Our customers run their own packing lines and do their own repairs. They want a three-axis delta picking robot that hangs over a belt and puts wrapped food into trays. We plan on 400 a year. It has to cover a circle of 1,130 mm with 200 mm of height everywhere in it (they set the frame's height to suit), and carry 8 kg, gripper included. With 3 kg on it I want 25 mm up, 300 across, 25 down and all the way back in 0.5 s. It should land within 0.1 mm of where it landed last time.

It bolts up under their frame with three M12 bolts on a 740 mm circle, and has to stay under 60 kg so a small hoist can lift it. Grippers fit ISO 9409-1-50-4-M6. They have 230 V single phase at 10 A (count on 2,300 W), 24 V DC, EtherCAT and a two-channel stop circuit, but no room for a control cabinet. The air is dry but dusty, up to 40 °C. IP20 is enough, but nobody will clean fan filters. The arms mustn't sag when the power goes, and no part of the joints may drop onto the food. A dead drive or a worn joint must be changed with hand tools while the robot hangs on its frame. Later we want a version that also turns the gripper through a shaft in the middle, on the same big castings, so leave room for that.

We're an aluminium foundry with a machine shop. Our mill can't bore two seats in line at the far ends of a long, deep casting, and we only want steel tooling for small pieces or ones that repeat within a robot.

The designer's answer:

**What the picks ask for**

1. **Reach.** The work is a disc 1,130 across and 200 high. I place it with the platform's joints 640 to 840 mm below the shoulder axes.
2. **Holding.** 8 kg plus platform and rods is about 9.5 kg, or 93 N. At the disc's lower edge one arm carries rather more than all of it: 93 N × 0.315 m × 1.12 = 33 N m, and about 2 for its own weight.
3. **Cycling.** Each way is about 350 mm in 0.25 s. A smooth profile peaks at 2π × 0.35 / 0.25² = 35 m/s² and 2.8 m/s. With 3 kg, some 4 kg moves, with half of the rods' mass (the arms move the rest): 4 × 35 × 0.315 × 1.26 for the rods' slant = 56 N m on the busiest arm, low in the middle of the disc, plus about 8 for the arm and rotor and 5 for the weight.

**Layout**

4. **Shoulders at 225, arms 315, rods 825, platform joints at 75.** The far lower edge lies 565 + 225 − 75 = 715 out and 840 down, so 1,103 from the shoulder. Arm and rod span 1,140. A 250 arm spans only 1,075, so the disc would have to rise by about 40. The near arm would then swing 48° up, and the far leg would end dead straight. With 315, the disc uses 33° up to 107° down, inside limits of 37° and 115°.

5. **Three drives set like a pinwheel.** From the arm's face to the encoder hood a drive is 268 mm long. A right-angle gear would shorten it, but adds a stage and its backlash. I lay each drive along its shoulder axis, in a pod beside its arm. The motors don't travel, and no cable runs along an arm.

6. **Controller in the lid.** With no cabinet allowed, the boards hang under a finned heat sink, 178 × 415, that closes an opening in the cover. Boards wholly inside the base would give their heat to closed-in air. The inverters bear on the sink's underside.

7. **Room for the turning version.** The base has an 80 mm hole in its centre, closed by a plate that also carries the encoder battery. The cover has a hollow tower, 102 across inside at its top, set 56 off centre to clear the controller.

**A drive that can hold, hurry and come out**

8. **750 W servo with a 25:1 planetary reducer.** Rated torque is 2.39 × 25 × 0.94 = 56 N m, peak 168, speed 5,000 / 25 = 200 rpm or 1,200°/s. In the middle of the disc the cycle needs about 70 N m at peak, 46 as an average for heating, and less than 2.8 / 0.315 = 8.9 rad/s, or 510°/s. At 10:1 the rated torque is 22 N m, too little to hold 8 kg. At 50:1 the rotor's inertia at the arm grows fourfold. The reducer's own bearing pair carries the arm.

9. **Brake on the motor shaft, closed without current.** 4.5 × 25 = 112 N m at the arm, against 35.

10. **Loose seats in a cast pod.** The pod is 290 long, beyond the mill. Its ends stay as cast, 130 across. A turned seat ring and a turned hatch ring, both 123 across, are held in line on a mandrel and bedded in 3.5 mm of filled epoxy. The reducer's 118 flange passes the hatch's 119 bore, so the whole drive comes out at the pod's end.

11. **Arm joint held by friction.** Six M6 screws at 14 kN on a 50 mm circle hold 6 × 14 × 25 × 0.15 = 315 N m dry. A crash may reach an estimated 480. A diamond-coated shim raises friction to 0.4 and the grip to 840 N m. A pilot centres the arm; a diamond pin only clocks it.

12. **Stops 5° beyond each limit.** A lug on the arm carries two polyurethane wedges that meet blocks cast on the pod. Their 28° wedge angle puts the faces parallel at first contact.

**Joints that mustn't shed parts**

13. **Two parallel rods per arm, 104 apart,** so the platform can't turn. Carbon tube, 16 × 14 × 717, weighs 52 g; the same tube in aluminium would weigh about 90.

14. **Captive ball joints.** Open sockets pulled together by springs are quick to change, but can jump off over the food. Here an 18 mm ball sits in a slit acetal liner, which a 55 N wave spring drives into a 12° cone, so the first 0.25 mm of wear leaves no play. The screwed ring's cheeks are 17 apart, so they hold the ball even with the liner gone. On each elbow ball a small brass shoe stops the rod from rolling.

**Power, stop and cables**

15. Three 750 W motors make 2,250 W at their shafts. Braking energy goes into a 20 ohm resistor on the base's floor: 380² / 20 = 7.2 kW.
16. When either stop channel opens, the drives halt the arms under power and the brakes set. Relays then cut mains, gate supply and brake current after 0.15 to 0.4 s, without a processor.
17. Motor and signal leads lie still inside the base. Those to the controller have 300 mm of slack, so it can stand beside its opening while they are plugged in.

**Making 400 a year**

- Base, cover, platform, heat sink: sand-cast A356, with draft; only the working faces are milled. The platform is heat-treated to T6 first.
- Inner arms, 1,200 a year: gravity die cast, as open channels that release from the die.
- Sockets, 4,800 a year: forged 6061, then milled.
- Rings, pod covers, motor housings, hoods: turned 6061.
- Ball studs: 420 stainless, turned, hardened, ground and polished.
- Hub caps and bezel: moulded ABS. Plates and tray: laser-cut 5052, bent where needed. Gaskets: cut by a plotter's knife, without a die.
- Bought: reducers, stators, rotors, brakes, encoders, tubes, connectors.

**Assembly and service**

1. Build each motor and bolt it to its reducer.
2. Fit pads and resistor; bed the rings in the base.
3. Slide in the drives, screw them down with a long bit, plug in, close the pods.
4. Fit the arms at 20° up, where a straight driver reaches all six screws.
5. Add the battery plate, status panel, cover and controller.
6. Screw in the studs, push on the rods, tighten the rings.
7. Pin each arm to its pod and set its zero.

To change a drive, take off its rods and arm, loosen the pod cover's set screw, lever the cover out, pull two plugs and undo eight screws. To change a liner, undo the rings with a 24 mm spanner; the studs stay in. The battery comes out from below.

**Check against the brief**

- 1,130 circle, 200 high: met; arms stay between 33° up and 107° down.
- 8 kg: met for holding, 35 of 56 N m.
- 0.5 s with 3 kg: to be tested; the sums leave room in the middle of the disc, but little or none at its lower edge. The average torque there has to be worked out before release; above 56 N m, it takes larger motors.
- 0.1 mm: to be tested for repeats from the same side. Missed from opposite sides: 3 arcmin of backlash is 0.27 mm at the elbow. The controller ends every landing with the same straight descent, so that the play closes the same way. Whether it does at the disc's edge, where an arm may carry almost nothing, and what the move adds to the 0.5 s have to be tested.
- Under 60 kg: met, 52.
- M12 on 740, and the ISO tool face: met; the pads lie 370 from the centre, and the platform has four M6 on 50 round a 31.5 pilot.
- Foundry and mill: met; the pods' ends stay as cast, and steel tools make only small pieces and the arms, three to a robot.
- 230 V, 2,300 W: to be tested. With losses, three motors at full rating would draw more, but the cycle shouldn't ask for that; its draw has to be worked out first. 24 V, EtherCAT and two-channel stop: sockets are provided, but the boards are drawn without their circuits, which must be designed before release.
- No cabinet, no fan, IP20: met, with no opening into the housing wider than 8 mm against 12.5; temperature at 40 °C to be tested.
- No sag without power: met, 112 against 35 N m.
- Nothing drops from the joints: missed. The cheeks hold the ball even without a liner, but the ring itself relies on its nylon patch. Each ring needs a positive lock to its socket, itself captive; that adds a step to a liner change. The socket has only about 3 mm of wall round the ring, so where the lock can sit has to be worked out.
- Repairs on the frame: to be tested. The joints are easy to reach. On the motor's side, a power plug would sit about 80 mm inside the pod, with 17 mm for fingers, and many fingers are thicker. So its socket is on the encoder hood, next to the encoder's: the plug sits about 27 mm inside the pod, with 24 mm beside the hood. Its three 2 mm wires pass the brake in the 3 mm between brake and hood, and reach the motor by a slot in the end shield.
- Turning version: the hole and the tower are there, but whether a drive fits isn't shown. It has to be laid out, across the 56 mm between them, before the big castings are released.

**Weak spots**

- A runaway at full speed with 8 kg is a crash. The arm should still be stopped, but the stop blocks may yield at their roots, and everything in that path must be inspected. The blocks' roots must be thickened until they stop it without yielding; by how much has to be worked out, and it adds weight.
- The platform may see about 79 MPa at peak torque off centre, against a yield near 85 as cast. This is an estimate, to be tested. So the platform is heat-treated to T6 before it is machined, for a yield of about 165: 165 / 79 = 2.1. That covers yield; fatigue from the picks has yet to be worked out, and may call for thicker spokes.
- The first base should be sectioned at the pad ledges, rim bosses and all stop blocks to look for shrinkage.
- Belt-encoder, RS-232 and status lines have no surge arrays; the EMC test must include them, and any that fail need arrays on the control board.

The model below doesn't have the ring locks and the thicker stop blocks yet. Both must be settled before it is released. The landing move is software, but must be tested by then too: if it fails, the reducers need less play.

design.py (build123d, millimetres) builds the pieces and their assembly, and ends with product, the parts list, where each made piece names the folder of its shop programs. Its other words: bodies: what moves as one, the first standing still; joins: how the copies of a body hold; joints: a tree, each at 0 in the pose drawn; stops: copies that meet at the end of a range; loops: pins that close a linkage; couples: gears, screws, belts and cables; cables: drawn only; order: each copy with the way it comes from, and how far; show: about six seconds of the product at work; stands: false if it is held, hung or bolted down; mounted: what a wall, door or bench holds; carries: the load of its use; yearly: how many are made in a year; spec: the ratings, loads, sizes and flows of such a product; drives: what moves each axis; tools: tool points with their payload. Part 1 of 4:

FILE: design.py
"""Three-axis delta picking robot: 1130 working diameter, 8 kg payload, hung from three pads."""

import functools
import math

from build123d import *


# ---- Linkage. Each leg has its own frame: x outward, y along the shoulder axis, z up from that axis.
LEGS = (0, 120, 240)
SHOULDER_R, ARM_LENGTH, ROD_LENGTH, ROD_SPREAD, PLATFORM_R = 225, 315, 825, 104, 75
ARM_RAISED, ARM_UP, ARM_DOWN = 20, 37, 115
STOP_GAP = 5  # degrees from a limit to its stop, room for the casting's error; a crash takes up to 17 more
BALL_TILT = 60

# ---- Base
RIM_Z, FLOOR_Z, BELLY_R, WALL = 86, -40, 72, 6
POD_FRONT, POD_REAR, POD_OUT = 41, 331, 301
END_DRAFT, POD_DRAFT = 1, 3
SIDE, SIDE_TURN, SIDE_DRAFT = 205, 1, 2  # the wall behind each arm
EDGE_R = 6
LIP_WIDTH, LIP_DEPTH, BOSS_R, BOSS_DEPTH, RIM_THREAD = 13, 9, 7, 17, 11
COVER_SCREWS = [(294, 49), (293, 177), (292, 322), (201, -295), (198, -120), (207, 48)]
LEDGE_OUT, LEDGE_Z, LEDGE_ROOT, LEDGE_EDGE = 323, 58, (106, 328), (134, 300)
PAD_AT, PAD_D, PAD_H, PAD_CLEAR, PAD_PIN_R = (298, 219), 42, 24, 26, 14
PAD_STUD, PAD_PITCH, PAD_STUD_LENGTH, PAD_THREAD, PAD_PIN_DEPTH, STUD_RELIEF = 16, 1.5, 17, 16, 8, (13.6, 3)
NICHE_R, NICHE_END, NICHE_RISE, NICHE_FALL = 50, -47, 62, 132  # the hollow in which the arm's hub turns, and its walls' slopes
# A pod's ends are too far apart for the mill. They stay as cast, and a turned ring is bedded in epoxy in each. The bed takes up the
# casting's error, and the same room is left round the reducer's nose and the pod cover
POD_RING_D, POD_BED, POD_BOSS_R = 123, 3.5, 71
POD_BORE = POD_RING_D + 2 * POD_BED
SEAT_Y, SEAT_T, SEAT_PROUD, SEAT_SCREW_PCD, SEAT_SCREW_FROM = 71, 12, 2, 112, -52.5  # the ring on which the reducer sits
SEAT_FLOOR, COUNTERSINK_D = SEAT_Y - SEAT_T - POD_BED, 11.2  # ISO 10642, M5
HATCH_COVER_D, HATCH_Y = 123, 330
HATCH_D, HATCH_MOUTH_D, HATCH_STEP, HATCH_DEPTH, HATCH_LEAD_IN, HATCH_FACE_T = 119, 121.4, 15, 25, 30, 4
HATCH_SCREW_Y, HATCH_GROOVE, HATCH_PRY_D, HATCH_PRY_ANGLE = 320.2, (116, 6.4), 8, 105
HATCH_RING_Y, HATCH_RING, HATCH_RING_GROOVE = 310.3, (114, 2.5), (114.7, 3.2)
ABUTMENT_REACH, ABUTMENT_Y, ABUTMENT_BACK = (48, 86), 26, 45  # the two blocks on a pod's front that the arm's buffers meet
ABUTMENT_FACE_T, ABUTMENT_FRONT_T, ABUTMENT_CORE = 14, 8, (14, 66)  # the lower one's walls, and its pocket's width and distance from the axis
MASTER_R, MASTER_D, MASTER_DEPTH = 55, 6, 9  # a pin through the arm's lug into the pod holds the arm as drawn, to zero its encoder
BLANK_HOLE_D, BLANK_D, BLANK_PCD, BLANK_T, BLANK_Z, BLANK_BOSS_Z = 80, 120, 104, 3, -42, -28
BLANK_RING, BLANK_GROOVE = (85, 2), (3, 1.55)
RIB_T, RIB_Z, RIB_TURN = 5, -16, -42
BATTERY, BATTERY_HEADER, BATTERY_HEADER_AT = (52, 30, 16), (13.9, 4.8, 7.6), (17, 7)  # on the blanking plate; two poles for each leg
STRAP_HOLES, STRAP_W, STRAP_T, STRAP_PLAY, STRAP_TAB = 50, 14, 1, 0.2, (8, 7)
STRAP_LENGTH, STRAP_INSIDE = STRAP_HOLES + 12, BATTERY[1] + STRAP_PLAY
RESISTOR, RESISTOR_BODY_W, RESISTOR_FOOT, RESISTOR_HOLES = (80, 110, 15), 52, 2, (68, 80)
RESISTOR_AT, RESISTOR_Z, RESISTOR_SEAT = (100, 118), -27, (84, 114)  # on the floor, in the second leg's frame
EARTH_AT, STUD_BOSS_Z, FLOOR_THREAD = (92, 77), -24, 8.5
LUG_T, LOCK_WASHER = 0.8, (4.3, 8, 0.8)  # an earth lug, and the serrated washer on it as squeezed
WEDGE_WASHER = (4.4, 7.6, 2)  # locks the short screws of blanking plate and resistor
PANEL_AT, PANEL, PANEL_SCREWS = (211, -214, 50), (78, 60), (68, 50)  # its seat stands upright, not leaning with the wall
PANEL_OPENING, PANEL_WALL, PANEL_THREAD = (58, 42), 13, 7

# ---- Cover
GASKET_T, GASKET_GAP, GASKET_INSET = 1.5, 1.25, 0.5  # as cut, and as squeezed
COVER_Z = RIM_Z + GASKET_GAP
COVER_WALL, COVER_DRAFT, DOME_Z, DOME_R = 5, 8, 118, 5000
SCALLOP_Z, SCALLOP_R, SCALLOP_FLARE = 93, 11.5, 30
NOTCH_AT, NOTCH, NOTCH_Z = (292.5, 292), (5, 22), 99.5  # the shallow slot along each pod's edge
TOWER_AT, TOWER_D, TOWER_Z, TOWER_DRAFT, TOWER_BLEND = (-54, 13), 111, 234, 2, 3
CAP_D, CAP_T = 102, 10
CAP_LEDGE_D, CAP_LEDGE_T, CAP_PCD = 66, 7, 82

# ---- Controller, in its own frame: x across, y back along the slope, z up from the heat sink's underside
MODULE_AT, MODULE_SLOPE = (97.5, -250, 116), 3
SINK_W, SINK_L, SINK_T, SINK_CORNER = 178, 415, 5, 9
PLINTH_MARGIN, PLINTH_T, OPENING_W, OPENING_END = 2.5, 9, 140, 12
FIN_PITCH, FIN_Z, FIN_TIP, FIN_DRAFT = 17.2, 40, 3.2, 1.5
FIN_SIDES = {  # side view of the inner seven, the next pair and the outermost pair
    (-3, -2, -1, 0, 1, 2, 3): [(20, 0), (20, 29), (32, 29), (77, FIN_Z), (262, FIN_Z), (304, 19), (304, 0)],
    (-4, 4): [(6, 0), (7, 17), (36, FIN_Z), (397, FIN_Z), (409, 0)],
    (-5, 5): [(17, 0), (18, 22), (57, FIN_Z), (397, FIN_Z), (409, 0)],
}
NOSE_W, NOSE_L, NOSE_Z, DIMPLE_Y, DIMPLE = 108, 33, 31, 14, (10, 2)
DECK_W, DECK_FROM, DECK_TO, DECK_STEP, DECK_Z, DECK_T = 8 * FIN_PITCH, 286, 402, 7, 21, 6
SINK_SCREWS = [(side * 4.5 * FIN_PITCH, y) for side in (-1, 1) for y in (70, 215, 360)]
EARTH_SCREW = (-2.5 * FIN_PITCH, 242)
PLATE, PLATE_Y, PLATE_T, PLATE_SCREWS, WINDOW = (124, 86), 353, 1.5, (115, 64), (106, 78)
INLET_AT, INLET_CUT, INLET_PITCH = (24, -26), (27.5, 20), 40  # on the connector plate; IEC 60320 C14
DSUBS, DSUB_CUT, DSUB_PITCH = [(x, -15) for x in (-45, -27, -9)], (28.8, 11.4), 33.3  # D-sub, shell size A, mounted from the rear
DA15, DA26 = ((8, 7), 2.77, 2.84), ((9, 9, 8), 2.29, 1.98)  # poles in each row, their pitch and the rows'
JACK_POST_H = 4.8
JACKS, JACK_CUT = [(-38, 26), (-15, 26)], (16, 19)  # RJ45
DC_AT, DC_CUT = (24, 14), (16, 9)
PLATE_EARTH = (43, 28)  # a stud, flush with the outer face
POST_H, EYE_D, EYE_H, EYE_HOLE = 7, 8, 11, 2.2
BAIL_D, BAIL_W, BAIL_H, BAIL_R = 1.6, 28, 28, 2
SADDLE_D, SADDLE_MOUTH, SADDLE_FLARE = 13, 10, 20  # on the wire's centre line; it clips round a cord sleeve of 9 to 11
COLD_PAD, COLD_PAD_Y, COLD_PAD_T, PAD_THREADS = (128, 244), 160, 6, 7.5
EARTH_STUDS, PILLARS, PILLAR_LENGTH = [(-20, 275), (20, 275)], [(x, y) for x in (-58, 58) for y in (45, 275)], 50
TRAY_W, TRAY_FROM, TRAY_TO, TRAY_T, TRAY_H = 134, 22, 392, 1.5, 50
TRAY_SLOTS = [((40, 150), (-41, 146)), ((46, 30), (34, 66)), ((70, 32), (0, 269))]  # at the motors' plugs, the resistor's and the earth lugs
BOARD_T, BOARD_LIFT = 1.6, 8
POWER_BOARD, POWER_HOLES = (126, 216), [(x, y) for x in (-58, 58) for y in (-103, -41, 67, 103)]
INVERTERS, INVERTER, INVERTER_PITCH = [(0, -68), (0, -14), (0, 40)], (44.4, 22, 5.4), 39.3  # SDIP-25L, on the power board
WIRE_PITCH, FUSE_AT, BANK = 7.8, (-47.9, 79), [(-43, y) for y in (36, 5, -26)]  # lead holes, fuse holder and link capacitors
POWER_PINS, PIN_ROWS = (-20.6, -15.9, -11.2, -6.5, 0, 6.5, 11.2, 15.9, 20.6), (-11.77, 13.46)  # of an inverter, from between its screws
ACCESS_D = 7  # through the board, to the inverters' screws
MOTOR_HEADER, MOTOR_HEADER_X, RESISTOR_HEADER_AT = (30.5, 8.6, 12), 41, (-34, -96)  # four poles at 7.62
PLUG_GRIP = 38  # the housing of their plugs, which stands out below the tray
CONTROL_BOARD, CONTROL_BOARD_Y, CONTROL_HOLES = (116, 102), 337, (106, 92)
SIGNAL_HEADER, SIGNAL_HEADERS = (17.9, 4.8, 7.6), (38, -2, 18, -22)  # eight poles at 2: three legs and the panel
MAINS_PADS, LINK_PADS = (-44, 98), (43, 102)  # where leads meet the power board
LINK_END, DSUB_ENDS, JACK_ENDS, DC_END = (-36, -45), [(x, -16) for x in (-50, -27, -9)], [(-41, 37.5), (-19, 37.5)], (24, 30)  # and the control board

# ---- Status panel
BEZEL_T, DISPLAY, DISPLAY_Y = 3, (30, 20), -4
LAMP_AT, BUTTON_AT = (-9, 15), (9, 15)
SPONGE_T, SPONGE_W, SPONGE_MARGIN, BEZEL_STOP_D = 2, 4, 1, 6  # the gasket as cut, its distance from the cored opening, and the stops
PANE, PANE_T, PANE_SUNK = (35, 24), 2, 1.5
STATUS_BOARD, STATUS_BOARD_Y, STATUS_POSTS, STATUS_POST_H = (55, 29), -5.5, [(-23, 0), (23, 0)], 10
PANEL_POLES = ["+5V", "GND", "DATA", "CLOCK", "LATCH", "LAMP", "RELEASE", "GND"]  # of the lead to the control board
STATUS_HEADER_Y, LAMP_PADS, BUTTON_PADS = -11, (-17, 10), (17, 10)

# ---- Inner arm: x toward the elbow, y along the shoulder axis
HUB_R, TIP_R, ARM_HALF, TIP_HALF, ARM_DRAFT, ARM_WALL = 46, 11, 30, 25, 2, 4
ARM_TOP, ARM_UNDER = [(60, 52), (251, 44)], [(72, -43), (248, 3)]
ARM_PARTING, HUB_BACK, CRANK = -24, 22, (76, 107)
HUB_BOSS_D, OUTPUT_FACE, SHIM_T, HUB_FLOOR, HUB_PILOT = 72, 41, 0.2, 18, 5
HUB_FACE = OUTPUT_FACE - SHIM_T
DOWEL_HEAD, DOWEL_SHANK, DOWEL_LAND, DOWEL_FLANK, DOWEL_TIP = (6, 7), (4, 10), 1.5, 40, (4.5, 2)  # a diamond pin, g6 and p6
DOWEL_PLAY, DOWEL_GRIP = 0.01, 0.02
ARM_WASHER, HUB_SPOT_D = (6.4, 17, 3), 17.5  # DIN 6340: the casting bears 73 MPa under it
HUB_CAP_D, HUB_CAP_BEVEL, RIM_HOLES, RIM_HOLE = 80, (3, 1), (85, 4, 15), (2.5, 3)
HUB_CAP_DEPTH, HUB_CAP_WALL, HUB_SKIRT, HUB_BEAD, HUB_GROOVE, PRY_D = 12, 2, 1.25, 0.4, (81.4, 3), 6
HUB_FINGERS, HUB_FINGER_W, HUB_SLIT = 3, 7, 1.5
LUG_W, LUG_FROM, LUG_TO, LUG_Y, LUG_FOOT, LUG_SCREW_X, LUG_THREAD = 36, 25, 80, 39, 4, 56, 9.5
BUFFER_WEDGE, BUFFER_REACH, BUFFER_W, BUFFER_Y = 28, (39, 79), 14, 31  # its angle, its ends from its apex, its width and its middle
BUFFER_COUNTERBORE, BUFFER_FLOOR = 9, 4

# ---- Ball joints and rods
BALL_D, NECK_D, NECK_R, COLLAR_D, COLLAR_H, COLLAR_FLATS, FLATS_H = 18, 5.5, 1, 13, 4, 11, 6
STUD_REACH, STUD_THREAD, BALL_TOP = 20, 14, 7.5
PEG_D, PEG_PLAY, PEG_TOP, SHOE_W, SHOE_R, SHOE_T, SHOE_SLOT, SHOE_SLOT_Z = 3, 0.06, 10.2, 5, 0.5, 2.5, 5.1, 2  # the peg on the ball's top, and its shoe
RELIEF, RELIEF_W = 1.8, 2.5  # under the diameter, at the shoulder of a thread of pitch 1.25
STUD_SEAT = ROD_SPREAD / 2 - STUD_REACH
LINER_WRAP, LINER_SHOULDER, LINER_MOUTH_D, LINER_CONE, SLIT_W = 1.6, 3.4, 21, 12, 2  # its mouth and its shoulder, from the ball's centre
LINER_STEPS, LINER_FLATS, LINER_HOLE = [(19.2, 9), (13, 10.3)], (16, 6), (10, 8.7)  # each across, and its z
RING_D, RING_PITCH, RING_THREAD_Z, RING_NOSE, RING_CONE_Z = 27, 1, 2.9, 25.6, 1.9
CHEEK_GAP, CHEEK_FLATS, CHEEK_LIP_Z, CHEEK_Z = 17, 24, -4.2, -5.5
SPRING_SEAT, SPRING, KEY_POCKET, KEY_POCKET_R, POCKET_PLAY = 24, (20.6, 23.6, 3), (19, 16.2), 5, 0.4
RING_Z = LINER_SHOULDER + SPRING[2]  # ring and spring bear on one floor
HEAD_D, HEAD_H, SHANK_D, SHANK_END = 32, 15, 19.5, 54
BAND_D, BAND_Z = 33.5, 2  # round the head's rim
TUBE_D, TUBE_BORE, SPIGOT_LENGTH, GLUE_GAP = 16, 14, 22, 0.1

# ---- Platform; its tool face is ISO 9409-1-50-4-M6
FLANGE_PILOT, FLANGE_PCD, FLANGE_D, FLANGE_Z, FLANGE_THREAD = 31.5, 50, 63, -24, 10
SPOKE_W, SPOKE_TOP, SPOKE_UNDER, WAIST_R, BARREL_D, BARREL_HALF = 40, 3, -9.5, 64, 20, 23
SPOKE_WINDOW, DISH_D, DISH_Z = (42, 63, 25), 50, -13

# ---- Drive, along its own z from the reducer's seat toward the motor
RATIO, EFFICIENCY, MOTOR_RATED, MOTOR_PEAK, MOTOR_RPM = 25, 0.94, 2.39, 7.16, 5000
NOSE_D, NOSE_LENGTH, REDUCER_FLANGE_D, REDUCER_FLANGE_T, REDUCER_PCD, REDUCER_LENGTH = 90, 23, 118, 7, 109, 72
NOSE_HOLE_D = NOSE_D + 2 * POD_BED
NOSE_RING, NOSE_RING_Z, LIP_SEAL, OUTPUT_BEARING, OUTPUT_BEARING_Z = (87, 2), -8, (63, 80, 7), (60, 78, 20), -15
OUTPUT_D, OUTPUT_Z, OUTPUT_DOWEL, CARRIER_END = 63, OUTPUT_FACE - SEAT_Y, 130, 38  # ISO 9409-1-50-7-M6
CLAMP_D, CLAMP_Z, CLAMP_W, CLAMP_R, CLAMP_SEAT = 36, 60, 14, 11.5, 4  # the slit hub that grips the motor's shaft
MOTOR_D, MOTOR_FLANGE_D, MOTOR_FLANGE_T, MOTOR_PCD, MOTOR_PILOT, MOTOR_LENGTH = 84, 100, 7, 92, 50, 112
PILOT_LENGTH, SHAFT_HOLE_D, SPIGOT_PLAY, KEY_GRIP, BEARING_GRIP = 3, 28, 0.04, 0.02, 0.01
STATOR_D, STATOR_BORE, STACK_FROM, STACK, END_TURNS, END_TURNS_D = 70, 40, 25, 60, 8, 63
ROTOR_D, ROTOR_BORE, ROTOR_COLLAR, SHAFT_D, SHAFT_OUT = 39, 20, (24, 5), 14, 30
FRONT_BEARING, FRONT_BEARING_Z, REAR_BEARING, REAR_BEARING_Z = (15, 35, 11), 3, (12, 32, 10), 105
BRAKE_SHAFT, ENCODER_SHAFT = (10, 143), (8, 155)  # diameter, and where each ends
DRIVE_KEY, BRAKE_KEY = (5, 20, -16), (3, 10, 128)  # DIN 6885 A: width, length, middle
BRAKE_HUB, BRAKE_GAP, HUB_CLIP_GROOVE, HUB_CLIP_T = (2, 14), 0.2, (9.6, 1.1), 1  # where the hub begins and ends in the brake; DIN 471, 10 x 1
SHIELD_T, SHIELD_RIM, SHIELD_BOSS, SHIELD_PCD, WAVE_T = 8, 2, (42, 11), 77, 1.5
CIRCLIP_GROOVE, CIRCLIP_T = (33.7, 1.3), 1.2  # DIN 472, 32 x 1.2
LEAD_HOLE_D, LEAD_HOLE_R, PHASE_SLOT = 4, 28.5, 9  # the thermistor's way through the end shield, and the length of the slot for the motor's wires
BRAKE_D, BRAKE_BORE, BRAKE_LENGTH, BRAKE_PCD = 54, 21, 24, 46
ENCODER_D, ENCODER_LENGTH, ENCODER_PCD, ENCODER_WEB, SHAFT_THREAD = 37, 11, 30, 2, 6
HOOD_D, HOOD_BORE, HOOD_LENGTH, HOOD_T = 70, 60, 46, 3
POWER_SOCKET, SIGNAL_SOCKET = (180, 33, 33), (225, 33, 33)  # angle, flat from the axis, z on the hood
SOCKET_FLAT, SOCKET_HOLE, SOCKET_FLANGE, SOCKET_FLANGE_T, SOCKET_PITCH = 23, 12.5, 20, 2, 14
PLUG_OUTLET, BATTERY_OUTLET = (30, 26), (21.5, 22)  # of a right-angle M12 plug, from the socket's flat and its axis


# ======== Helpers

ON_FLOOR = (Align.CENTER, Align.CENTER, Align.MIN)
sin, cos, tan = (lambda a, f=f: f(math.radians(a)) for f in (math.sin, math.cos, math.tan))


def turned(point, angle):
    return point[0] * cos(angle) - point[1] * sin(angle), point[0] * sin(angle) + point[1] * cos(angle)


def on_legs(points):
    return [turned(p, leg) for leg in LEGS for p in points]


def bolt_circle(d, count, start=0):
    return [turned((d / 2, 0), start + 360 * k / count) for k in range(count)]


def corners_of(size, at=(0, 0)):
    return [(at[0] + x * size[0] / 2, at[1] + y * size[1] / 2) for x, y in ((-1, -1), (1, -1), (1, 1), (-1, 1))]


def pair(pitch, at=(0, 0)):
    return [(at[0] + side * pitch / 2, at[1]) for side in (-1, 1)]


def barrel(d, z0, z1, at=((0, 0),), on=Location(), mode=Mode.ADD):
    """A cylinder from z0 to z1 at each point."""
    with Locations(*[on * Pos(x, y, min(z0, z1)) for x, y in at]):
        Cylinder(d / 2, abs(z1 - z0), align=ON_FLOOR, mode=mode)


def bore(d, z0, z1, at=((0, 0),), on=Location()):
    barrel(d, z0, z1, at, on, Mode.SUBTRACT)


def cone(d0, d1, z0, z1, at=((0, 0),), on=Location(), mode=Mode.ADD):
    """A frustum, d0 across at z0 and d1 at z1."""
    (z0, d0), (z1, d1) = sorted([(z0, d0), (z1, d1)])
    with Locations(*[on * Pos(x, y, z0) for x, y in at]):
        Cone(d0 / 2, d1 / 2, z1 - z0, align=ON_FLOOR, mode=mode)


def block(x0, x1, y0, y1, z0, z1, on=Location(), mode=Mode.ADD):
    with Locations(on * Pos((x0 + x1) / 2, (y0 + y1) / 2, (z0 + z1) / 2)):
        Box(abs(x1 - x0), abs(y1 - y0), abs(z1 - z0), mode=mode)


def slab(size, z0, z1, at=(0, 0), mode=Mode.ADD):
    block(at[0] - size[0] / 2, at[0] + size[0] / 2, at[1] - size[1] / 2, at[1] + size[1] / 2, z0, z1, mode=mode)


def groove(outer, inner, z0, z1, on=Location()):
    """Takes out a ring."""
    with BuildPart(mode=Mode.PRIVATE) as ring:
        barrel(outer, z0, z1, on=on)
        bore(inner, z0, z1, on=on)
    add(ring.part, mode=Mode.SUBTRACT)


PITCH = {2.5: 0.45, 3: 0.5, 4: 0.7, 5: 0.8, 6: 1, 8: 1.25, 12: 1.75, PAD_STUD: PAD_PITCH, RING_D: RING_PITCH}
CLEARANCE = {2.5: 2.9, 3: 3.4, 4: 4.5, 5: 5.5, 6: 6.6}


def tapped(d, z0, z1, at=((0, 0),), on=Location(), pitch=None):
    """Blind threads from z0 to z1; the core hole runs on for two pitches."""
    pitch = pitch or PITCH[d]
    bore(d, z0, z1, at, on)
    bore(d - pitch, z1, z1 + math.copysign(2 * pitch, z1 - z0), at, on)


def rims(builder, *places):
    """The circular edges about z, each given as (diameter, z)."""
    circles = [e for e in builder.edges().filter_by(GeomType.CIRCLE) if math.hypot(e.arc_center.X, e.arc_center.Y) < 0.001]
    return [e for e in circles for d, z in places if abs(2 * e.radius - d) < 0.001 and abs(e.arc_center.Z - z) < 0.001]


def border(faces):
    """The edges round a patch of faces."""
    edges = [e for f in faces for e in f.edges()]
    return [e for e in edges if edges.count(e) == 1]


def polygon(points, on=Plane.XY, radius=0):
    with BuildSketch(on) as sketch:
        Polygon(*points, align=None)
        if radius:
            fillet(sketch.vertices(), radius)
    return sketch.sketch


def rounded(size, radius, at=(0, 0), on=Plane.XY):
    with BuildSketch(on) as sketch:
        with Locations(at):
            RectangleRounded(*size, radius)
    return sketch.sketch


def slot(length, width, at=(0, 0), on=Plane.XY, angle=0):
    with BuildSketch(on) as sketch:
        with Locations(at):
            SlotOverall(length, width, rotation=angle)
    return sketch.sketch


def hexagon(flats, on=Plane.XY):
    with BuildSketch(on) as sketch:
        RegularPolygon(flats / 2, 6, major_radius=False)
    return sketch.sketch


def level(z):
    return Plane.XY.offset(z)


def across(y):
    """The plane at y in which a sketch's x and y are the piece's x and z."""
    return Plane.XZ.offset(-y)


def radial(angle, r, z):
    """A frame on the side of a round piece, with its z pointing outward."""
    return Rot(0, 0, angle) * Pos(r, 0, z) * Rot(0, 90, 0)


def each(frames, points, z=0, turn=Location()):
    """A place at every point in every frame."""
    return [frame * Pos(x, y, z) * turn for frame in frames for x, y in points]


# Frames and hole patterns that several pieces share
LEG = [Rot(0, 0, a) for a in LEGS]
ALONG_X, ALONG_Y, OVER = Rot(0, 90, 0), Rot(-90, 0, 0), Rot(0, 180, 0)
POD_AXIS = Pos(SHOULDER_R, 0, 0) * ALONG_Y  # its z is the leg's y
MODULE = Pos(*MODULE_AT) * Rot(MODULE_SLOPE, 0, 0)
PANEL_FACE = LEG[2] * Pos(*PANEL_AT) * Rot(0, 0, 90 + SIDE_TURN) * Rot(90, 0, 0)
REDUCER_BOLTS = bolt_circle(REDUCER_PCD, 8, 15)
SEAT_SCREWS = bolt_circle(SEAT_SCREW_PCD, 8, SEAT_SCREW_FROM)[:4]  # on the side where a drill and a driver pass the base's wall
SEAT_SCREW_HEADS = [POD_AXIS * Pos(x, y, POD_FRONT + (RIM_Z + y) * tan(END_DRAFT)) * OVER for x, y in SEAT_SCREWS]
MOTOR_BOLTS, SHIELD_SCREWS = bolt_circle(MOTOR_PCD, 4, 22.5), bolt_circle(SHIELD_PCD, 4, 22.5)
BRAKE_SCREWS, ENCODER_SCREWS = bolt_circle(BRAKE_PCD, 3), bolt_circle(ENCODER_PCD, 2, 90)
SOCKET_SCREWS, LEAD_HOLE = corners_of((SOCKET_PITCH, SOCKET_PITCH)), turned((LEAD_HOLE_R, 0), SIGNAL_SOCKET[0])
HUB_CLIP_Z = MOTOR_LENGTH + SHIELD_T + BRAKE_HUB[1]
CLAMP_SCREW = Pos(-CLAMP_R, -CLAMP_SEAT, CLAMP_Z) * Rot(90, 0, 0)
OUTPUT_PIN, *OUTPUT_THREADS = bolt_circle(FLANGE_PCD, 8, -OUTPUT_DOWEL)
OUTPUT_SCREWS = OUTPUT_THREADS[:6]  # the seventh lies too near the base's wall for a driver, and stays empty
TOOL_PIN, TOOL_SCREWS = (FLANGE_PCD / 2, 0), bolt_circle(FLANGE_PCD, 4, 45)
LUG_FLANKS = [Pos(LUG_SCREW_X, BUFFER_Y, side * LUG_W / 2) * Rot(side * (90 - ARM_DRAFT) - 90, 0, 0) for side in (-1, 1)]  # lower and upper; z points out
BUFFER_SEAT = Rot(0, 0, -BUFFER_WEDGE / 2) * Pos(LUG_SCREW_X + LUG_W / 2 * tan(BUFFER_WEDGE / 2), 0, 0) * ALONG_Y  # the same place on the buffer
LUG_HOLE, MASTER_HOLE = (MASTER_R, 0), turned((MASTER_R, 0), -ARM_RAISED)
HATCH_SCREW, HATCH_PRY = [(SHOULDER_R, HATCH_SCREW_Y)], POD_AXIS * radial(HATCH_PRY_ANGLE, BELLY_R, HATCH_SCREW_Y)
BLANK_SCREWS = bolt_circle(BLANK_PCD, 6)
STRAP_STUDS = bolt_circle(STRAP_HOLES, 2, 90)
RESISTOR_PLACE, RESISTOR_SCREWS = LEG[1] * Pos(*RESISTOR_AT, RESISTOR_Z), corners_of(RESISTOR_HOLES)
CAP_SCREWS = bolt_circle(CAP_PCD, 3, 90)
DECK_SCREWS = corners_of(PLATE_SCREWS, (0, PLATE_Y))
JACK_POSTS = [(x, y + side * DSUB_PITCH / 2) for x, y in DSUBS for side in (-1, 1)]
INVERTER_SCREWS = [p for at in INVERTERS for p in pair(INVERTER_PITCH, at)]
TRAY_STANDOFFS = corners_of(CONTROL_HOLES, (0, CONTROL_BOARD_Y))
TRAY_Z = -COLD_PAD_T - PILLAR_LENGTH - TRAY_T


# ======== Base and covers


def plan(z, inset=0, out=POD_OUT, draft=None):
    """The twelve corners of the pinwheel at height z. The walls lean in below the rim, or by draft above it."""
    walls = [(-90, -POD_FRONT, END_DRAFT), (0, out, POD_DRAFT), (90, POD_REAR, END_DRAFT), (120 + SIDE_TURN, SIDE, SIDE_DRAFT)]
    lines = [(leg + a, far - inset - abs(RIM_Z - z) * tan(lean if draft is None else draft)) for leg in LEGS for a, far, lean in walls]
    return [((p * sin(b) - q * sin(a)) / sin(b - a), (q * cos(a) - p * cos(b)) / sin(b - a)) for (a, p), (b, q) in zip(lines, lines[1:] + lines[:1])]


def outline(z, inset=0, draft=None, radius=EDGE_R, out=POD_OUT):
    return polygon(plan(z, inset, out, draft), level(z), radius)


def pod_section(inset, y):
    r = BELLY_R - inset
    touch = (SHOULDER_R + r * cos(POD_DRAFT), -r * sin(POD_DRAFT))
    inner = (SHOULDER_R - r * cos(1), -r * sin(1))
    with BuildSketch(across(y)) as sketch:
        with BuildLine():
            Polyline(touch, (touch[0] + (RIM_Z + 5 - touch[1]) * tan(POD_DRAFT), RIM_Z + 5), (inner[0] - (RIM_Z + 5) * tan(1), RIM_Z + 5), inner)
            ThreePointArc(inner, (SHOULDER_R, -r), touch)
        make_face()
    return sketch.sketch


def end_wall(y, way):
    """The plane of a pod's end wall, which leans with its draft; its normal points into the pod."""
    return Plane(origin=(0, y, RIM_Z), z_dir=(0, way * cos(END_DRAFT), sin(END_DRAFT)))


def niche(inset):
    """The hollow in the side wall that the hub and the arm's root sweep."""
    r, rise, fall = NICHE_R + inset, 90 + NICHE_RISE, 270 - NICHE_FALL
    corners = [turned((r, -70), rise), turned((r / cos((fall - rise) / 2), 0), (rise + fall) / 2), turned((r, 130), fall)]
    side_view = [(SHOULDER_R + x, z) for x, z in corners]
    side_view += [(SHOULDER_R + 30, side_view[-1][1]), (SHOULDER_R + 30, side_view[0][1])]
    with BuildPart() as hollow:
        extrude(polygon(side_view, across(NICHE_END - inset), 12), POD_FRONT + EDGE_R + 1 - NICHE_END + 2 * inset, dir=(0, 1, 0))
        split(bisect_by=Plane(origin=(0, NICHE_END - inset + 3, RIM_Z), z_dir=(0, cos(END_DRAFT), -sin(END_DRAFT))))
    return hollow.part


@functools.cache
def tub(inset, top):
    """The base's body up to the height top: a triangle with a pod along each side. With an inset, the room inside it."""
    radius = max(EDGE_R - inset, 4)
    with BuildPart() as pod:
        extrude(pod_section(inset, POD_FRONT - 5), POD_REAR, dir=(0, 1, 0))
        split(bisect_by=end_wall(POD_FRONT + inset, 1))
        split(bisect_by=end_wall(POD_REAR - inset, -1))
        ends = pod.faces().sort_by(Axis.Y)
        fillet([e for f in (ends[0], ends[-1]) for e in f.edges() if e.center().Z < RIM_Z], radius)
    with BuildPart() as body:
        reach = lambda z: 2 * (SIDE - inset - (RIM_Z - z) * tan(SIDE_DRAFT))
        loft([polygon(bolt_circle(2 * reach(z), 3, 60 + SIDE_TURN), level(z)) for z in (FLOOR_Z + inset, RIM_Z + 3)], ruled=True)
        fillet(body.faces().sort_by(Axis.Z)[0].edges(), 3)
        for leg in LEG:
            split(bisect_by=Plane(leg * end_wall(POD_REAR - inset - 1, -1).location))
            add(leg * niche(inset), mode=Mode.SUBTRACT)
        for leg in LEG:
            add(leg * pod.part)
        split(bisect_by=level(top), keep=Keep.BOTTOM)
    return body.part


def mouth(z):
    """The opening within the rim, which passes inside the screws and the pads."""
    with BuildSketch(level(z)) as sketch:
        add(polygon(plan(RIM_Z, LIP_WIDTH), radius=4))
        with Locations(*on_legs(COVER_SCREWS)):
            Circle(BOSS_R + 1.5, mode=Mode.SUBTRACT)
        with Locations(*on_legs([PAD_AT])):
            Circle(PAD_CLEAR + 9, mode=Mode.SUBTRACT)
    return sketch.sketch


def ledge(z):
    """The shelf beside a pod that carries its pad."""
    root = POD_OUT - WALL
    return polygon([(root, LEDGE_ROOT[0]), (LEDGE_OUT, LEDGE_EDGE[0]), (LEDGE_OUT, LEDGE_EDGE[1]), (root, LEDGE_ROOT[1])], level(z), 2)


def abutment(side, limit):
    """The block in the corner of niche and pod that takes a buffer's thrust on its whole face; side is 1 for the upper one."""
    (near, far), face = ABUTMENT_REACH, LUG_W / 2
    corners = [(near, face), (far, face), (far + ABUTMENT_BACK, face + ABUTMENT_BACK), (near, face + ABUTMENT_BACK)]
    corners = [turned((x, side * z), side * (limit + STOP_GAP + BUFFER_WEDGE)) for x, z in corners]
    x, z = corners[0]
    if side < 0:  # its inner end stands upright, to leave the sand
        corners[-1] = (x + ABUTMENT_BACK * tan(END_DRAFT), z + ABUTMENT_BACK)
    with BuildPart() as block:
        extrude(polygon([(SHOULDER_R + u, v) for u, v in corners], across(HUB_BACK)), POD_FRONT + EDGE_R + 3 - HUB_BACK, dir=(0, 1, 0))
        split(bisect_by=Plane(origin=(0, ABUTMENT_Y, z), z_dir=(0, cos(END_DRAFT), sin(END_DRAFT))))
    return block.part


def abutment_pocket():
    """The lower abutment is cored from inside, so that it freezes with the walls round it. It is solid where the buffer's middle lands."""
    (near, far), back = ABUTMENT_REACH, LUG_W / 2 + ABUTMENT_FACE_T
    corners = [(near, back), (far + ABUTMENT_FACE_T, back), (near, back + ABUTMENT_BACK)]
    corners = [turned((x, -z), -(ARM_DOWN + STOP_GAP + BUFFER_WEDGE)) for x, z in corners]
    with BuildPart() as pocket:
        extrude(polygon([(SHOULDER_R + u, v) for u, v in corners], across(ABUTMENT_Y + ABUTMENT_FRONT_T)), ABUTMENT_CORE[0], dir=(0, 1, 0))
        split(bisect_by=Plane.YZ.offset(SHOULDER_R - ABUTMENT_CORE[1]), keep=Keep.BOTTOM)
        fillet(pocket.edges().filter_by(Axis.Y).group_by(Axis.X)[-1], 3)
    return pocket.part


@functools.cache
def base_skin():
    """The base's outside: the tub, the three ledges, the stops' abutments, and the bosses of the status panel and the blanking plate."""
    with BuildPart() as skin:
        add(tub(0, RIM_Z))
        for leg in LEG:
            add([leg * abutment(-1, ARM_DOWN), leg * abutment(1, ARM_UP)])
            extrude(leg * ledge(RIM_Z), RIM_Z - LEDGE_Z, dir=(0, 0, -1), taper=1.5)
        face = Plane(PANEL_FACE)
        loft([rounded((PANEL[0] + 3, PANEL[1] + 22), 4, (0, 10), face), rounded((PANEL[0] + 33, PANEL[1] + 34), 6, (5, 10), face.offset(-10))], ruled=True)
        split(bisect_by=level(RIM_Z), keep=Keep.BOTTOM)
        cone(BLANK_D + 2, BLANK_D + 6, BLANK_Z, FLOOR_Z + 1)
    return skin.part


@functools.cache
def base_room():
    """The base's inside: the tub's hollow, less bosses and ribs."""
    with BuildPart() as room:
        add(tub(WALL, RIM_Z - LIP_DEPTH))
        bore(2 * BOSS_R, RIM_Z - BOSS_DEPTH, RIM_Z, on_legs(COVER_SCREWS))
        cone(PAD_D - 8, PAD_D + 2, LEDGE_Z, RIM_Z, on_legs([PAD_AT]), mode=Mode.SUBTRACT)
        for leg in LEG:
            bore(2 * POD_BOSS_R, POD_FRONT, SEAT_Y - SEAT_PROUD, on=leg * POD_AXIS)
            bore(2 * POD_BOSS_R, HATCH_Y - HATCH_DEPTH, POD_REAR, on=leg * POD_AXIS)
            add(leg * abutment_pocket())
            block(BLANK_D / 2, SHOULDER_R - NICHE_R, -RIB_T / 2, RIB_T / 2, FLOOR_Z, RIB_Z, leg, Mode.SUBTRACT)
            block(BLANK_D / 2, SIDE + 75, -RIB_T / 2, RIB_T / 2, FLOOR_Z, RIB_Z, leg * Rot(0, 0, RIB_TURN), Mode.SUBTRACT)
        bore(BLANK_D + 4, FLOOR_Z, BLANK_BOSS_Z)
        cone(16, 12, FLOOR_Z, STUD_BOSS_Z, [EARTH_AT], mode=Mode.SUBTRACT)
        extrude(rounded(RESISTOR_SEAT, 6, on=Plane(RESISTOR_PLACE)), FLOOR_Z - RESISTOR_Z, taper=-2, mode=Mode.SUBTRACT)
        extrude(rounded((PANEL[0] + 4, PANEL[1] + 2), 6, on=Plane(PANEL_FACE)), -PANEL_WALL, mode=Mode.SUBTRACT)
        extrude(mouth(RIM_Z - LIP_DEPTH), LIP_DEPTH)
    return room.part


def hatch_cone(d):
    """How far from the pod cover's face the hatch's lead-in is d across."""
    return HATCH_STEP + (HATCH_MOUTH_D - d) / 2 / tan(HATCH_LEAD_IN)


def pod_ends():
    """The cored holes in a pod's two ends, each as diameter, start and end along its axis."""
    return [(NOSE_HOLE_D, POD_FRONT - 1, SEAT_FLOOR), (POD_BORE, SEAT_FLOOR, SEAT_Y), (POD_BORE, HATCH_Y - HATCH_DEPTH - 1, POD_REAR + 1)]


def make_base():
    with BuildPart() as base:
        add(base_skin())
        add(base_room(), mode=Mode.SUBTRACT)
        # Rim
        tapped(5, RIM_Z, RIM_Z - RIM_THREAD, on_legs(COVER_SCREWS))
        tapped(PAD_STUD, RIM_Z, RIM_Z - PAD_STUD_LENGTH - 1.5 * PAD_PITCH, on_legs([PAD_AT]))
        # Pods
        bore(6, -BELLY_R - 1, 2 - POD_BORE / 2, on_legs(HATCH_SCREW))
        for leg in LEG:
            axis = leg * POD_AXIS
            for hole in pod_ends():
                bore(*hole, on=axis)
            bore(CLEARANCE[5], POD_FRONT, SEAT_FLOOR, SEAT_SCREWS, axis)
            for head in SEAT_SCREW_HEADS:
                cone(COUNTERSINK_D + 1, 5, 0.5, (5 - COUNTERSINK_D) / 2, on=leg * head, mode=Mode.SUBTRACT)
            bore(HATCH_PRY_D, POD_BORE / 2 - BELLY_R - 1, 1, on=leg * HATCH_PRY)
            bore(MASTER_D, POD_FRONT, POD_FRONT + MASTER_DEPTH, [MASTER_HOLE], axis)
        # Floor
        bore(BLANK_HOLE_D, BLANK_Z, BLANK_BOSS_Z)
        groove(BLANK_RING[0] + 2 * BLANK_GROOVE[0], BLANK_RING[0], BLANK_Z, BLANK_Z + BLANK_GROOVE[1])
        tapped(4, BLANK_Z, BLANK_Z + FLOOR_THREAD, BLANK_SCREWS)
        tapped(4, STUD_BOSS_Z, STUD_BOSS_Z - FLOOR_THREAD, [EARTH_AT])
        tapped(4, 0, -FLOOR_THREAD, RESISTOR_SCREWS, RESISTOR_PLACE)
        # Status panel
        extrude(rounded(PANEL_OPENING, 4, on=Plane(PANEL_FACE)), -PANEL_WALL - 1, mode=Mode.SUBTRACT)
        tapped(3, 0, -PANEL_THREAD, corners_of(PANEL_SCREWS), PANEL_FACE)
    return base.part


def make_seat_ring():
    """The reducer's seat and pilot, H7; z = 0 is the seat. A mandrel that is located on the base's rim holds it in line with the hatch
    ring while their beds harden; four screws then go in from the pod's front."""
    with BuildPart() as seat:
        barrel(POD_RING_D, -SEAT_T, 0)
        bore(NOSE_D, -SEAT_T, 0)
        chamfer(rims(seat, (NOSE_D, 0), (POD_RING_D, 0)), 1)
        bore(5, -SEAT_T, 0, REDUCER_BOLTS + SEAT_SCREWS)
    return seat.part


def make_seat_bed():
    """The epoxy between casting and seat ring, in the ring's frame; the holes are plugged while it is poured."""
    with BuildPart() as bed:
        barrel(POD_BORE, -SEAT_T - POD_BED, -SEAT_PROUD)
        bore(POD_RING_D, -SEAT_T, 0)
        bore(NOSE_HOLE_D, -SEAT_T - POD_BED, 0)
        bore(CLEARANCE[5], -SEAT_T - POD_BED, 0, SEAT_SCREWS)
    return bed.part


def make_hatch_ring():
    """The bore in which the pod cover seals, in the cover's frame; the reducer's flange passes through it."""
    with BuildPart() as hatch:
        barrel(POD_RING_D, -HATCH_DEPTH, -HATCH_STEP)
        bore(HATCH_D, -HATCH_DEPTH, 0)
        cone(HATCH_D, HATCH_MOUTH_D, -hatch_cone(HATCH_D), -HATCH_STEP, mode=Mode.SUBTRACT)
    return hatch.part


def make_pad():
    """Takes the frame's M12 bolt. The small hole is for the pin spanner that screws it into the base."""
    with BuildPart() as pad:
        barrel(PAD_D, 0, PAD_H)
        barrel(PAD_STUD, -PAD_STUD_LENGTH, 0)
        chamfer(rims(pad, (PAD_D, PAD_H), (PAD_STUD, -PAD_STUD_LENGTH)), 1)
        groove(PAD_STUD, STUD_RELIEF[0], -STUD_RELIEF[1], 0)
        tapped(12, PAD_H, PAD_H - PAD_THREAD)
        bore(6, PAD_H - PAD_PIN_DEPTH, PAD_H, [(0, PAD_PIN_R)])
    return pad.part


def make_pod_cover():
    """z is the leg's y less HATCH_Y. It seats on the hatch ring's lead-in, and a set screw in the pod's belly bears in its wide groove.
    A screwdriver through the drain beside that screw levers it out. The O-ring is greased, and clears both holes on its way in."""
    flange, spigot, end = HATCH_COVER_D, HATCH_D - 0.1, 1 - HATCH_DEPTH
    with BuildPart() as cover:
        barrel(flange, -hatch_cone(flange), 0)
        cone(spigot, flange, -hatch_cone(spigot), -hatch_cone(flange))
        barrel(spigot, end, -hatch_cone(spigot))
        chamfer(rims(cover, (flange, 0), (spigot, end)), 0.8)
        for (d, width), y in ((HATCH_GROOVE, HATCH_SCREW_Y), (HATCH_RING_GROOVE, HATCH_RING_Y)):
            groove(POD_BORE, d, y - HATCH_Y - width / 2, y - HATCH_Y + width / 2)
        bore(HATCH_GROOVE[0] - 7, end, -HATCH_FACE_T)
    return cover.part


def make_blanking_plate():
    """Closes the hole through which the four-axis version's shaft leaves, and carries the battery, which is so changed from below."""
    with BuildPart() as plate:
        barrel(BLANK_D, 0, BLANK_T)
        bore(CLEARANCE[4], 0, BLANK_T, BLANK_SCREWS)
        bore(4, 0, BLANK_T, STRAP_STUDS)
    return plate.part

def make_strap():
    """A hat over the battery, with a tab over each of its ends; y runs across the battery."""
    t, foot, side, top = STRAP_T, STRAP_LENGTH / 2, STRAP_INSIDE / 2, BATTERY[2]
    inside = [(foot, 0), (side, 0), (side, top), (-side, top), (-side, 0), (-foot, 0)]
    outside = [(-foot, t), (-side - t, t), (-side - t, top + t), (side + t, top + t), (side + t, t), (foot, t)]
    with BuildSketch(Plane.YZ) as section:
        Polygon(*inside, *outside, align=None)
        for radius, corners in ((t, [(side, top), (side + t, t)]), (2 * t, [(side, 0), (side + t, top + t)])):
            fillet([v for v in section.vertices() if any(math.dist((abs(v.X), v.Y), c) < 0.01 for c in corners)], radius)
    end, tip = (BATTERY[0] + STRAP_PLAY) / 2, top + t - STRAP_TAB[1]
    with BuildSketch(Plane.XZ) as tabs:
        Polygon((end, tip), (end + t, tip), (end + t, top + t), (-end - t, top + t), (-end - t, tip), (-end, tip), (-end, top), (end, top), align=None)
        for radius, z in ((2 * t, top + t), (t, top)):
            fillet([v for v in tabs.vertices() if abs(v.Y - z) < 0.01 and abs(v.X) < end + radius - t + 0.01 and abs(v.X) > end - 0.01], radius)
    with BuildPart() as strap:
        extrude(section.sketch, STRAP_W / 2, both=True)
        extrude(tabs.sketch, STRAP_TAB[0] / 2, both=True)
        bore(CLEARANCE[4], 0, t, STRAP_STUDS)
    return strap.part


def cover_gasket_plan():
    with BuildSketch() as sketch:
        add(outline(0, GASKET_INSET, draft=0))
        add(mouth(0), mode=Mode.SUBTRACT)
        with Locations(*on_legs([PAD_AT])):
            Circle(PAD_CLEAR, mode=Mode.SUBTRACT)
        with Locations(*on_legs(COVER_SCREWS)):
            Circle(CLEARANCE[5] / 2, mode=Mode.SUBTRACT)
    return sketch.sketch


def make_cover_gasket():
    with BuildPart() as gasket:
        extrude(cover_gasket_plan(), GASKET_T)
    return gasket.part


def dome(wall=0):
    """What lies under the shallow crown of the cover, whose radius is DOME_R."""
    half = POD_OUT + POD_REAR / 2
    sag = lambda k: half**2 / (2 * DOME_R) * (1 if k else -1)
    crown = Face.make_bezier_surface([[(i * half, j * half, DOME_Z - wall - sag(i) - sag(j)) for j in (-1, 0, 1)] for i in (-1, 0, 1)])
    return Solid.extrude(crown, (0, 0, -60))


def plinth(inset, top):
    """The sloping seat of the controller, or with an inset the hollow under it."""
    size = (SINK_W + 2 * (PLINTH_MARGIN - inset), SINK_L + 2 * (PLINTH_MARGIN + 3 - inset))
    with BuildPart() as seat:
        extrude(rounded(size, 14 - inset, (MODULE_AT[0], MODULE_AT[1] + SINK_L / 2), level(SCALLOP_Z - 1)), 60, taper=1.5)
        split(bisect_by=Plane(MODULE).offset(top), keep=Keep.BOTTOM)
    return seat.part


def tower(wall, top):
    d = lambda z: TOWER_D - 2 * wall + 2 * (TOWER_Z - z) * tan(TOWER_DRAFT)
    return Solid.make_cone(d(DOME_Z - 12) / 2, d(top) / 2, top - DOME_Z + 12, Plane((*TOWER_AT, DOME_Z - 12)))


@functools.cache
def cover_skin():
    with BuildPart() as skin:
        extrude(outline(COVER_Z, draft=0), DOME_Z + 1 - COVER_Z, taper=COVER_DRAFT)
        add(dome(), mode=Mode.INTERSECT)
        fillet(skin.faces().filter_by(GeomType.BEZIER).edges(), 2.5)
        add(tower(0, TOWER_Z))
        fillet(skin.faces().filter_by(GeomType.BEZIER)[0].inner_wires().edges(), TOWER_BLEND)
        fillet(skin.edges().sort_by(Axis.Z)[-1], TOWER_BLEND)
        flare = 2 * 30 * tan(SCALLOP_FLARE)
        cone(2 * SCALLOP_R, 2 * SCALLOP_R + flare, SCALLOP_Z, SCALLOP_Z + 30, on_legs(COVER_SCREWS), mode=Mode.SUBTRACT)
        cone(2 * PAD_CLEAR - 1, 2 * PAD_CLEAR + 16, RIM_Z - 1, RIM_Z + 30, on_legs([PAD_AT]), mode=Mode.SUBTRACT)
        for leg in LEG:
            extrude(leg * rounded(NOTCH, 1, NOTCH_AT, level(NOTCH_Z)), 5, taper=-5, mode=Mode.SUBTRACT)
        add(plinth(0, -GASKET_GAP))
        # A web fills the slit between tower and plinth
        extrude(rounded((16, 50), 2, (TOWER_AT[0] + TOWER_D / 2 + 2, TOWER_AT[1]), level(DOME_Z - 3)), 11, taper=3)
    return skin.part


@functools.cache
def cover_room():
    with BuildPart() as room:
        extrude(outline(RIM_Z, LIP_WIDTH - 1), DOME_Z - RIM_Z, taper=3)
        add(dome(COVER_WALL), mode=Mode.INTERSECT)
        add(tower(COVER_WALL, TOWER_Z - CAP_T - CAP_LEDGE_T))
        add(plinth(7, -GASKET_GAP - PLINTH_T))
        cone(2 * SCALLOP_R + 8, 2 * SCALLOP_R + 38, RIM_Z - 1, DOME_Z, on_legs(COVER_SCREWS), mode=Mode.SUBTRACT)
        cone(2 * PAD_CLEAR + 18, 2 * PAD_CLEAR + 28, RIM_Z - 1, DOME_Z, on_legs([PAD_AT]), mode=Mode.SUBTRACT)
    return room.part


def opening(on=Plane.XY):
    return rounded((OPENING_W, SINK_L - 2 * OPENING_END), 9, (0, SINK_L / 2), on)


def make_cover():
    with BuildPart() as cover:
        add(cover_skin())
        add(cover_room(), mode=Mode.SUBTRACT)
        bore(CLEARANCE[5], RIM_Z, SCALLOP_Z, on_legs(COVER_SCREWS))
        # Controller's seat
        extrude(opening(Plane(MODULE)), -GASKET_GAP - PLINTH_T - 4, mode=Mode.SUBTRACT)
        bore(4, 0, -GASKET_GAP - PLINTH_T - 4, SINK_SCREWS, MODULE)
        # Tower
        bore(CAP_D, TOWER_Z - CAP_T, TOWER_Z, [TOWER_AT])
        bore(CAP_LEDGE_D, TOWER_Z - CAP_T - CAP_LEDGE_T, TOWER_Z, [TOWER_AT])
        bore(CLEARANCE[3], TOWER_Z - CAP_T - CAP_LEDGE_T, TOWER_Z, CAP_SCREWS, Pos(*TOWER_AT))
    return cover.part


def make_tower_cap():
    with BuildPart() as cap:
        barrel(CAP_D - 0.3, 0, CAP_T)
        chamfer(cap.edges().filter_by(GeomType.CIRCLE), 0.5)
        tapped(3, 0, 6, CAP_SCREWS)
    return cap.part


# ======== Inner arm, ball joints, rods and platform


def arm_side(inset, on):
    """The arm from the side: hub, knee and tip."""
    hub, tip = HUB_R - inset, TIP_R - inset
    top, under = [(x, z - inset) for x, z in ARM_TOP], [(x, z + inset) for x, z in ARM_UNDER]
    nose = [(ARM_LENGTH + x, z) for x, z in (turned((tip, 0), a) for a in (62, 0, -101))]
    with BuildSketch(on) as sketch:
        with BuildLine():
            Polyline(turned((hub, 0), 96), *top, nose[0])
            ThreePointArc(*nose)
            Polyline(nose[2], *under[::-1], turned((hub, 0), -88))
            ThreePointArc(turned((hub, 0), -88), (-hub, 0), turned((hub, 0), 96))
        make_face()
        fillet(sketch.vertices().sort_by_distance(top[-1])[0], 14 - inset)
    return sketch.sketch


def arm_width(wall, open_side):
    """The room between the arm's flanks: cranked clear of the pod at the hub, and narrowing to the tip."""
    knee, tip, end = ARM_TOP[-1][0], ARM_LENGTH - TIP_R, ARM_LENGTH + 2 * TIP_R
    flank = [(-2 * HUB_R, ARM_HALF), (knee, ARM_HALF), (tip, TIP_HALF), (end, TIP_HALF)]
    crank = [(-2 * HUB_R, HUB_BACK), (CRANK[0], HUB_BACK), (CRANK[1], ARM_HALF), (CRANK[1], 2 * ARM_HALF), (-2 * HUB_R, 2 * ARM_HALF)]
    with BuildPart() as room:
        extrude(polygon([(x, -y - open_side) for x, y in flank] + [(x, y - wall) for x, y in flank[::-1]]), 2 * HUB_R, both=True)
        extrude(polygon([(x, y - wall) for x, y in crank], Plane(Rot(0, ARM_RAISED, 0))), 3 * HUB_R, both=True, mode=Mode.SUBTRACT)
    return room.part


@functools.cache
def arm_casting():
    knee = ARM_TOP[-1][0] - 3
    with BuildSketch(across(-ARM_HALF - 1)) as long_bay:
        add(arm_side(ARM_WALL, Plane.XY))
        with Locations((knee / 2 + 14, 0)):
            Rectangle(knee - 32, 2 * HUB_R + 20, mode=Mode.INTERSECT)
        Circle(HUB_R - 1, mode=Mode.SUBTRACT)
        fillet([v for v in long_bay.vertices() if v.X < 31], 3)
        fillet([v for v in long_bay.vertices() if v.X > knee - 3], 6)
    short_bay = [(knee + 3, 39), (knee + 3, 6.5), (296, -1), (296, 15)]
    with BuildPart() as bays:
        extrude(long_bay.sketch, 2 * ARM_HALF, dir=(0, 1, 0), taper=ARM_DRAFT)
        extrude(polygon(short_bay, across(-ARM_HALF - 1), 4.5), 38, dir=(0, 1, 0), taper=ARM_DRAFT)
        add(arm_width(ARM_WALL + 1, 5), mode=Mode.INTERSECT)
        fillet(border([f for f in bays.faces() if f.normal_at().Y > 0.9]), 2.5)
    with BuildPart() as hollow:
        cone(HUB_CAP_D - 4, HUB_CAP_D - 7.5, -ARM_HALF, HUB_FLOOR - 1.6)
        fillet(hollow.edges().sort_by(Axis.Z)[-1], 3)
    with BuildPart() as arm:
        extrude(arm_side(0, across(ARM_PARTING)), 2 * ARM_HALF, dir=(0, 1, 0), taper=ARM_DRAFT)
        extrude(arm_side(0, across(ARM_PARTING)), ARM_HALF + ARM_PARTING + 1, dir=(0, -1, 0), taper=ARM_DRAFT)
        add(arm_width(0, 0), mode=Mode.INTERSECT)
        fillet(border([f for f in arm.faces() if abs(f.normal_at().Y) > 0.9]), 1.5)
        cone(HUB_BOSS_D + 2, HUB_BOSS_D, HUB_BACK - 1, HUB_FACE, on=ALONG_Y)
        # The lug, and its foot, along which the buffers lie so that they can't turn on their screws
        root = LUG_W + 2 * (BUFFER_Y - HUB_BACK + 1) * tan(ARM_DRAFT)
        for width, top in ((root, LUG_Y), (root + 2 * LUG_FOOT, BUFFER_Y - BUFFER_W / 2)):
            extrude(rounded((LUG_TO - LUG_FROM, width), 3, ((LUG_FROM + LUG_TO) / 2, 0), across(HUB_BACK - 1)), top - HUB_BACK + 1, dir=(0, 1, 0), taper=ARM_DRAFT)
        for side in (-1, 1):
            cone(COLLAR_D + 4.5, COLLAR_D + 1.5, side * (TIP_HALF - 1), side * STUD_SEAT, on=Pos(ARM_LENGTH, 0, 0) * ALONG_Y)
        add(bays.part, mode=Mode.SUBTRACT)
        add(ALONG_Y * hollow.part, mode=Mode.SUBTRACT)
    return arm.part


def make_arm():
    pilot, floor = FLANGE_PILOT - 0.02, HUB_CAP_DEPTH - ARM_HALF
    with BuildPart() as arm:
        add(arm_casting())
        # The hub's face, with the pilot, screws and dowel of ISO 9409-1-50-7-M6
        bore(HUB_BOSS_D + 4, HUB_FACE, HUB_FACE + HUB_PILOT, on=ALONG_Y)
        barrel(pilot, HUB_FACE, HUB_FACE + HUB_PILOT - 0.5, on=ALONG_Y)
        cone(pilot, pilot - 1, HUB_FACE + HUB_PILOT - 0.5, HUB_FACE + HUB_PILOT, on=ALONG_Y)
        bore(CLEARANCE[6], 0, HUB_FACE, OUTPUT_SCREWS, ALONG_Y)
        bore(HUB_SPOT_D, 0, HUB_FLOOR, OUTPUT_SCREWS, ALONG_Y)
        bore(DOWEL_SHANK[0], 0, HUB_FACE, [OUTPUT_PIN], ALONG_Y)
        bore(MASTER_D, 0, LUG_Y, [LUG_HOLE], ALONG_Y)
        for flank in LUG_FLANKS:
            tapped(5, 0, -LUG_THREAD, on=flank)
        # The cap's seat, with a lead-in, and a notch to pry it out by
        bore(HUB_CAP_D, -ARM_HALF, floor, on=ALONG_Y)
        cone(HUB_CAP_D + 1, HUB_CAP_D, -ARM_HALF, 0.5 - ARM_HALF, on=ALONG_Y, mode=Mode.SUBTRACT)
        bore(PRY_D, -ARM_HALF, floor, [(-HUB_CAP_D / 2, 0)], ALONG_Y)
        bore(HUB_GROOVE[0], floor - HUB_GROOVE[1], floor, on=ALONG_Y)
        bore(RIM_HOLE[0], -ARM_HALF, RIM_HOLE[1] - ARM_HALF, bolt_circle(*RIM_HOLES), ALONG_Y)
        for side in (-1, 1):
            tapped(8, side * STUD_SEAT, side * (STUD_SEAT - STUD_THREAD - 2), [(ARM_LENGTH, 0)], ALONG_Y)
    return arm.part


def make_buffer():
    """A wedge of polyurethane of 60 Shore D, which bears about 22 MPa at a squeeze of 30% and 70 at 60%. Its apex is the origin, so the lug
    squeezes it evenly against the abutment. It is sized for a runaway at full speed, with the motor at its peak torque to the end:
    empty, 55 J in 8 degrees and 11 kN; with 8 kg at 3.6 m/s, 120 J in 12.5 degrees and 19 kN; at 6.2 m/s, 230 J in 16.5 degrees and 34 kN.
    Lug and abutment bear 22, 38 and 68 MPa, and hub and reducer 480 N m at most. Metal meets metal only after 18 degrees."""
    near, far = BUFFER_REACH
    with BuildPart() as buffer:
        extrude(polygon([(x, side * x * tan(BUFFER_WEDGE / 2)) for x, side in ((near, -1), (far, -1), (far, 1), (near, 1))]), BUFFER_W / 2, both=True)
        bore(CLEARANCE[5], 0, BUFFER_FLOOR, on=BUFFER_SEAT)
        bore(BUFFER_COUNTERBORE, BUFFER_FLOOR, far, on=BUFFER_SEAT)
    return buffer.part


def make_shim():
    """Lies round the arm's pilot, on the reducer's flange. Its diamond coat raises the friction there from 0.15 to 0.4."""
    with BuildPart() as shim:
        barrel(OUTPUT_D, 0, SHIM_T)
        bore(FLANGE_PILOT + 0.5, 0, SHIM_T)
        bore(CLEARANCE[6], 0, SHIM_T, [OUTPUT_PIN, *OUTPUT_THREADS])
    return shim.part


def hub_cap_outside():
    """From the face to the skirt's end, as (r, z); the skirt is widest at the crest of the beads."""
    r, crest = HUB_CAP_D / 2 - 0.1, HUB_CAP_DEPTH - HUB_GROOVE[1] + HUB_BEAD
    return [(r - 0.2 - HUB_CAP_BEVEL[0], 0), (r - 0.2, HUB_CAP_BEVEL[1]), (r, crest), (r - 0.1, HUB_CAP_DEPTH)]


def make_hub_cap():
    """Its face is z = 0. Three fingers are slit free of the skirt; the bead on each snaps into the hub's groove."""
    outside, wall = hub_cap_outside(), HUB_CAP_WALL
    (r, z), (tip, end), crest = outside[2], outside[3], HUB_CAP_D / 2 + HUB_BEAD
    inside = [(r - HUB_SKIRT, end), (r - HUB_SKIRT - 0.2, wall), (0, wall)]
    bead = [(r - 0.5, z + r - 0.5 - crest), (crest, z), (crest - 0.02, z + 0.9), (tip, end), (r - 0.5, end)]
    beside = (HUB_FINGER_W + HUB_SLIT) / 2
    arc = 2 * math.degrees(beside / crest)
    with BuildPart() as cap:
        revolve(polygon([(0, 0), *outside, *inside], Plane.XZ), Axis.Z)
        for k in range(HUB_FINGERS):
            finger = Rot(0, 0, 360 * k / HUB_FINGERS)
            revolve(finger * Rot(0, 0, -arc / 2) * polygon(bead, Plane.XZ), Axis.Z, arc)
            for side in (-1, 1):
                extrude(finger * polygon(corners_of((6, HUB_SLIT - 0.3), (r - 1, side * beside)), level(wall)), end, taper=-1.2, mode=Mode.SUBTRACT)
    return cap.part
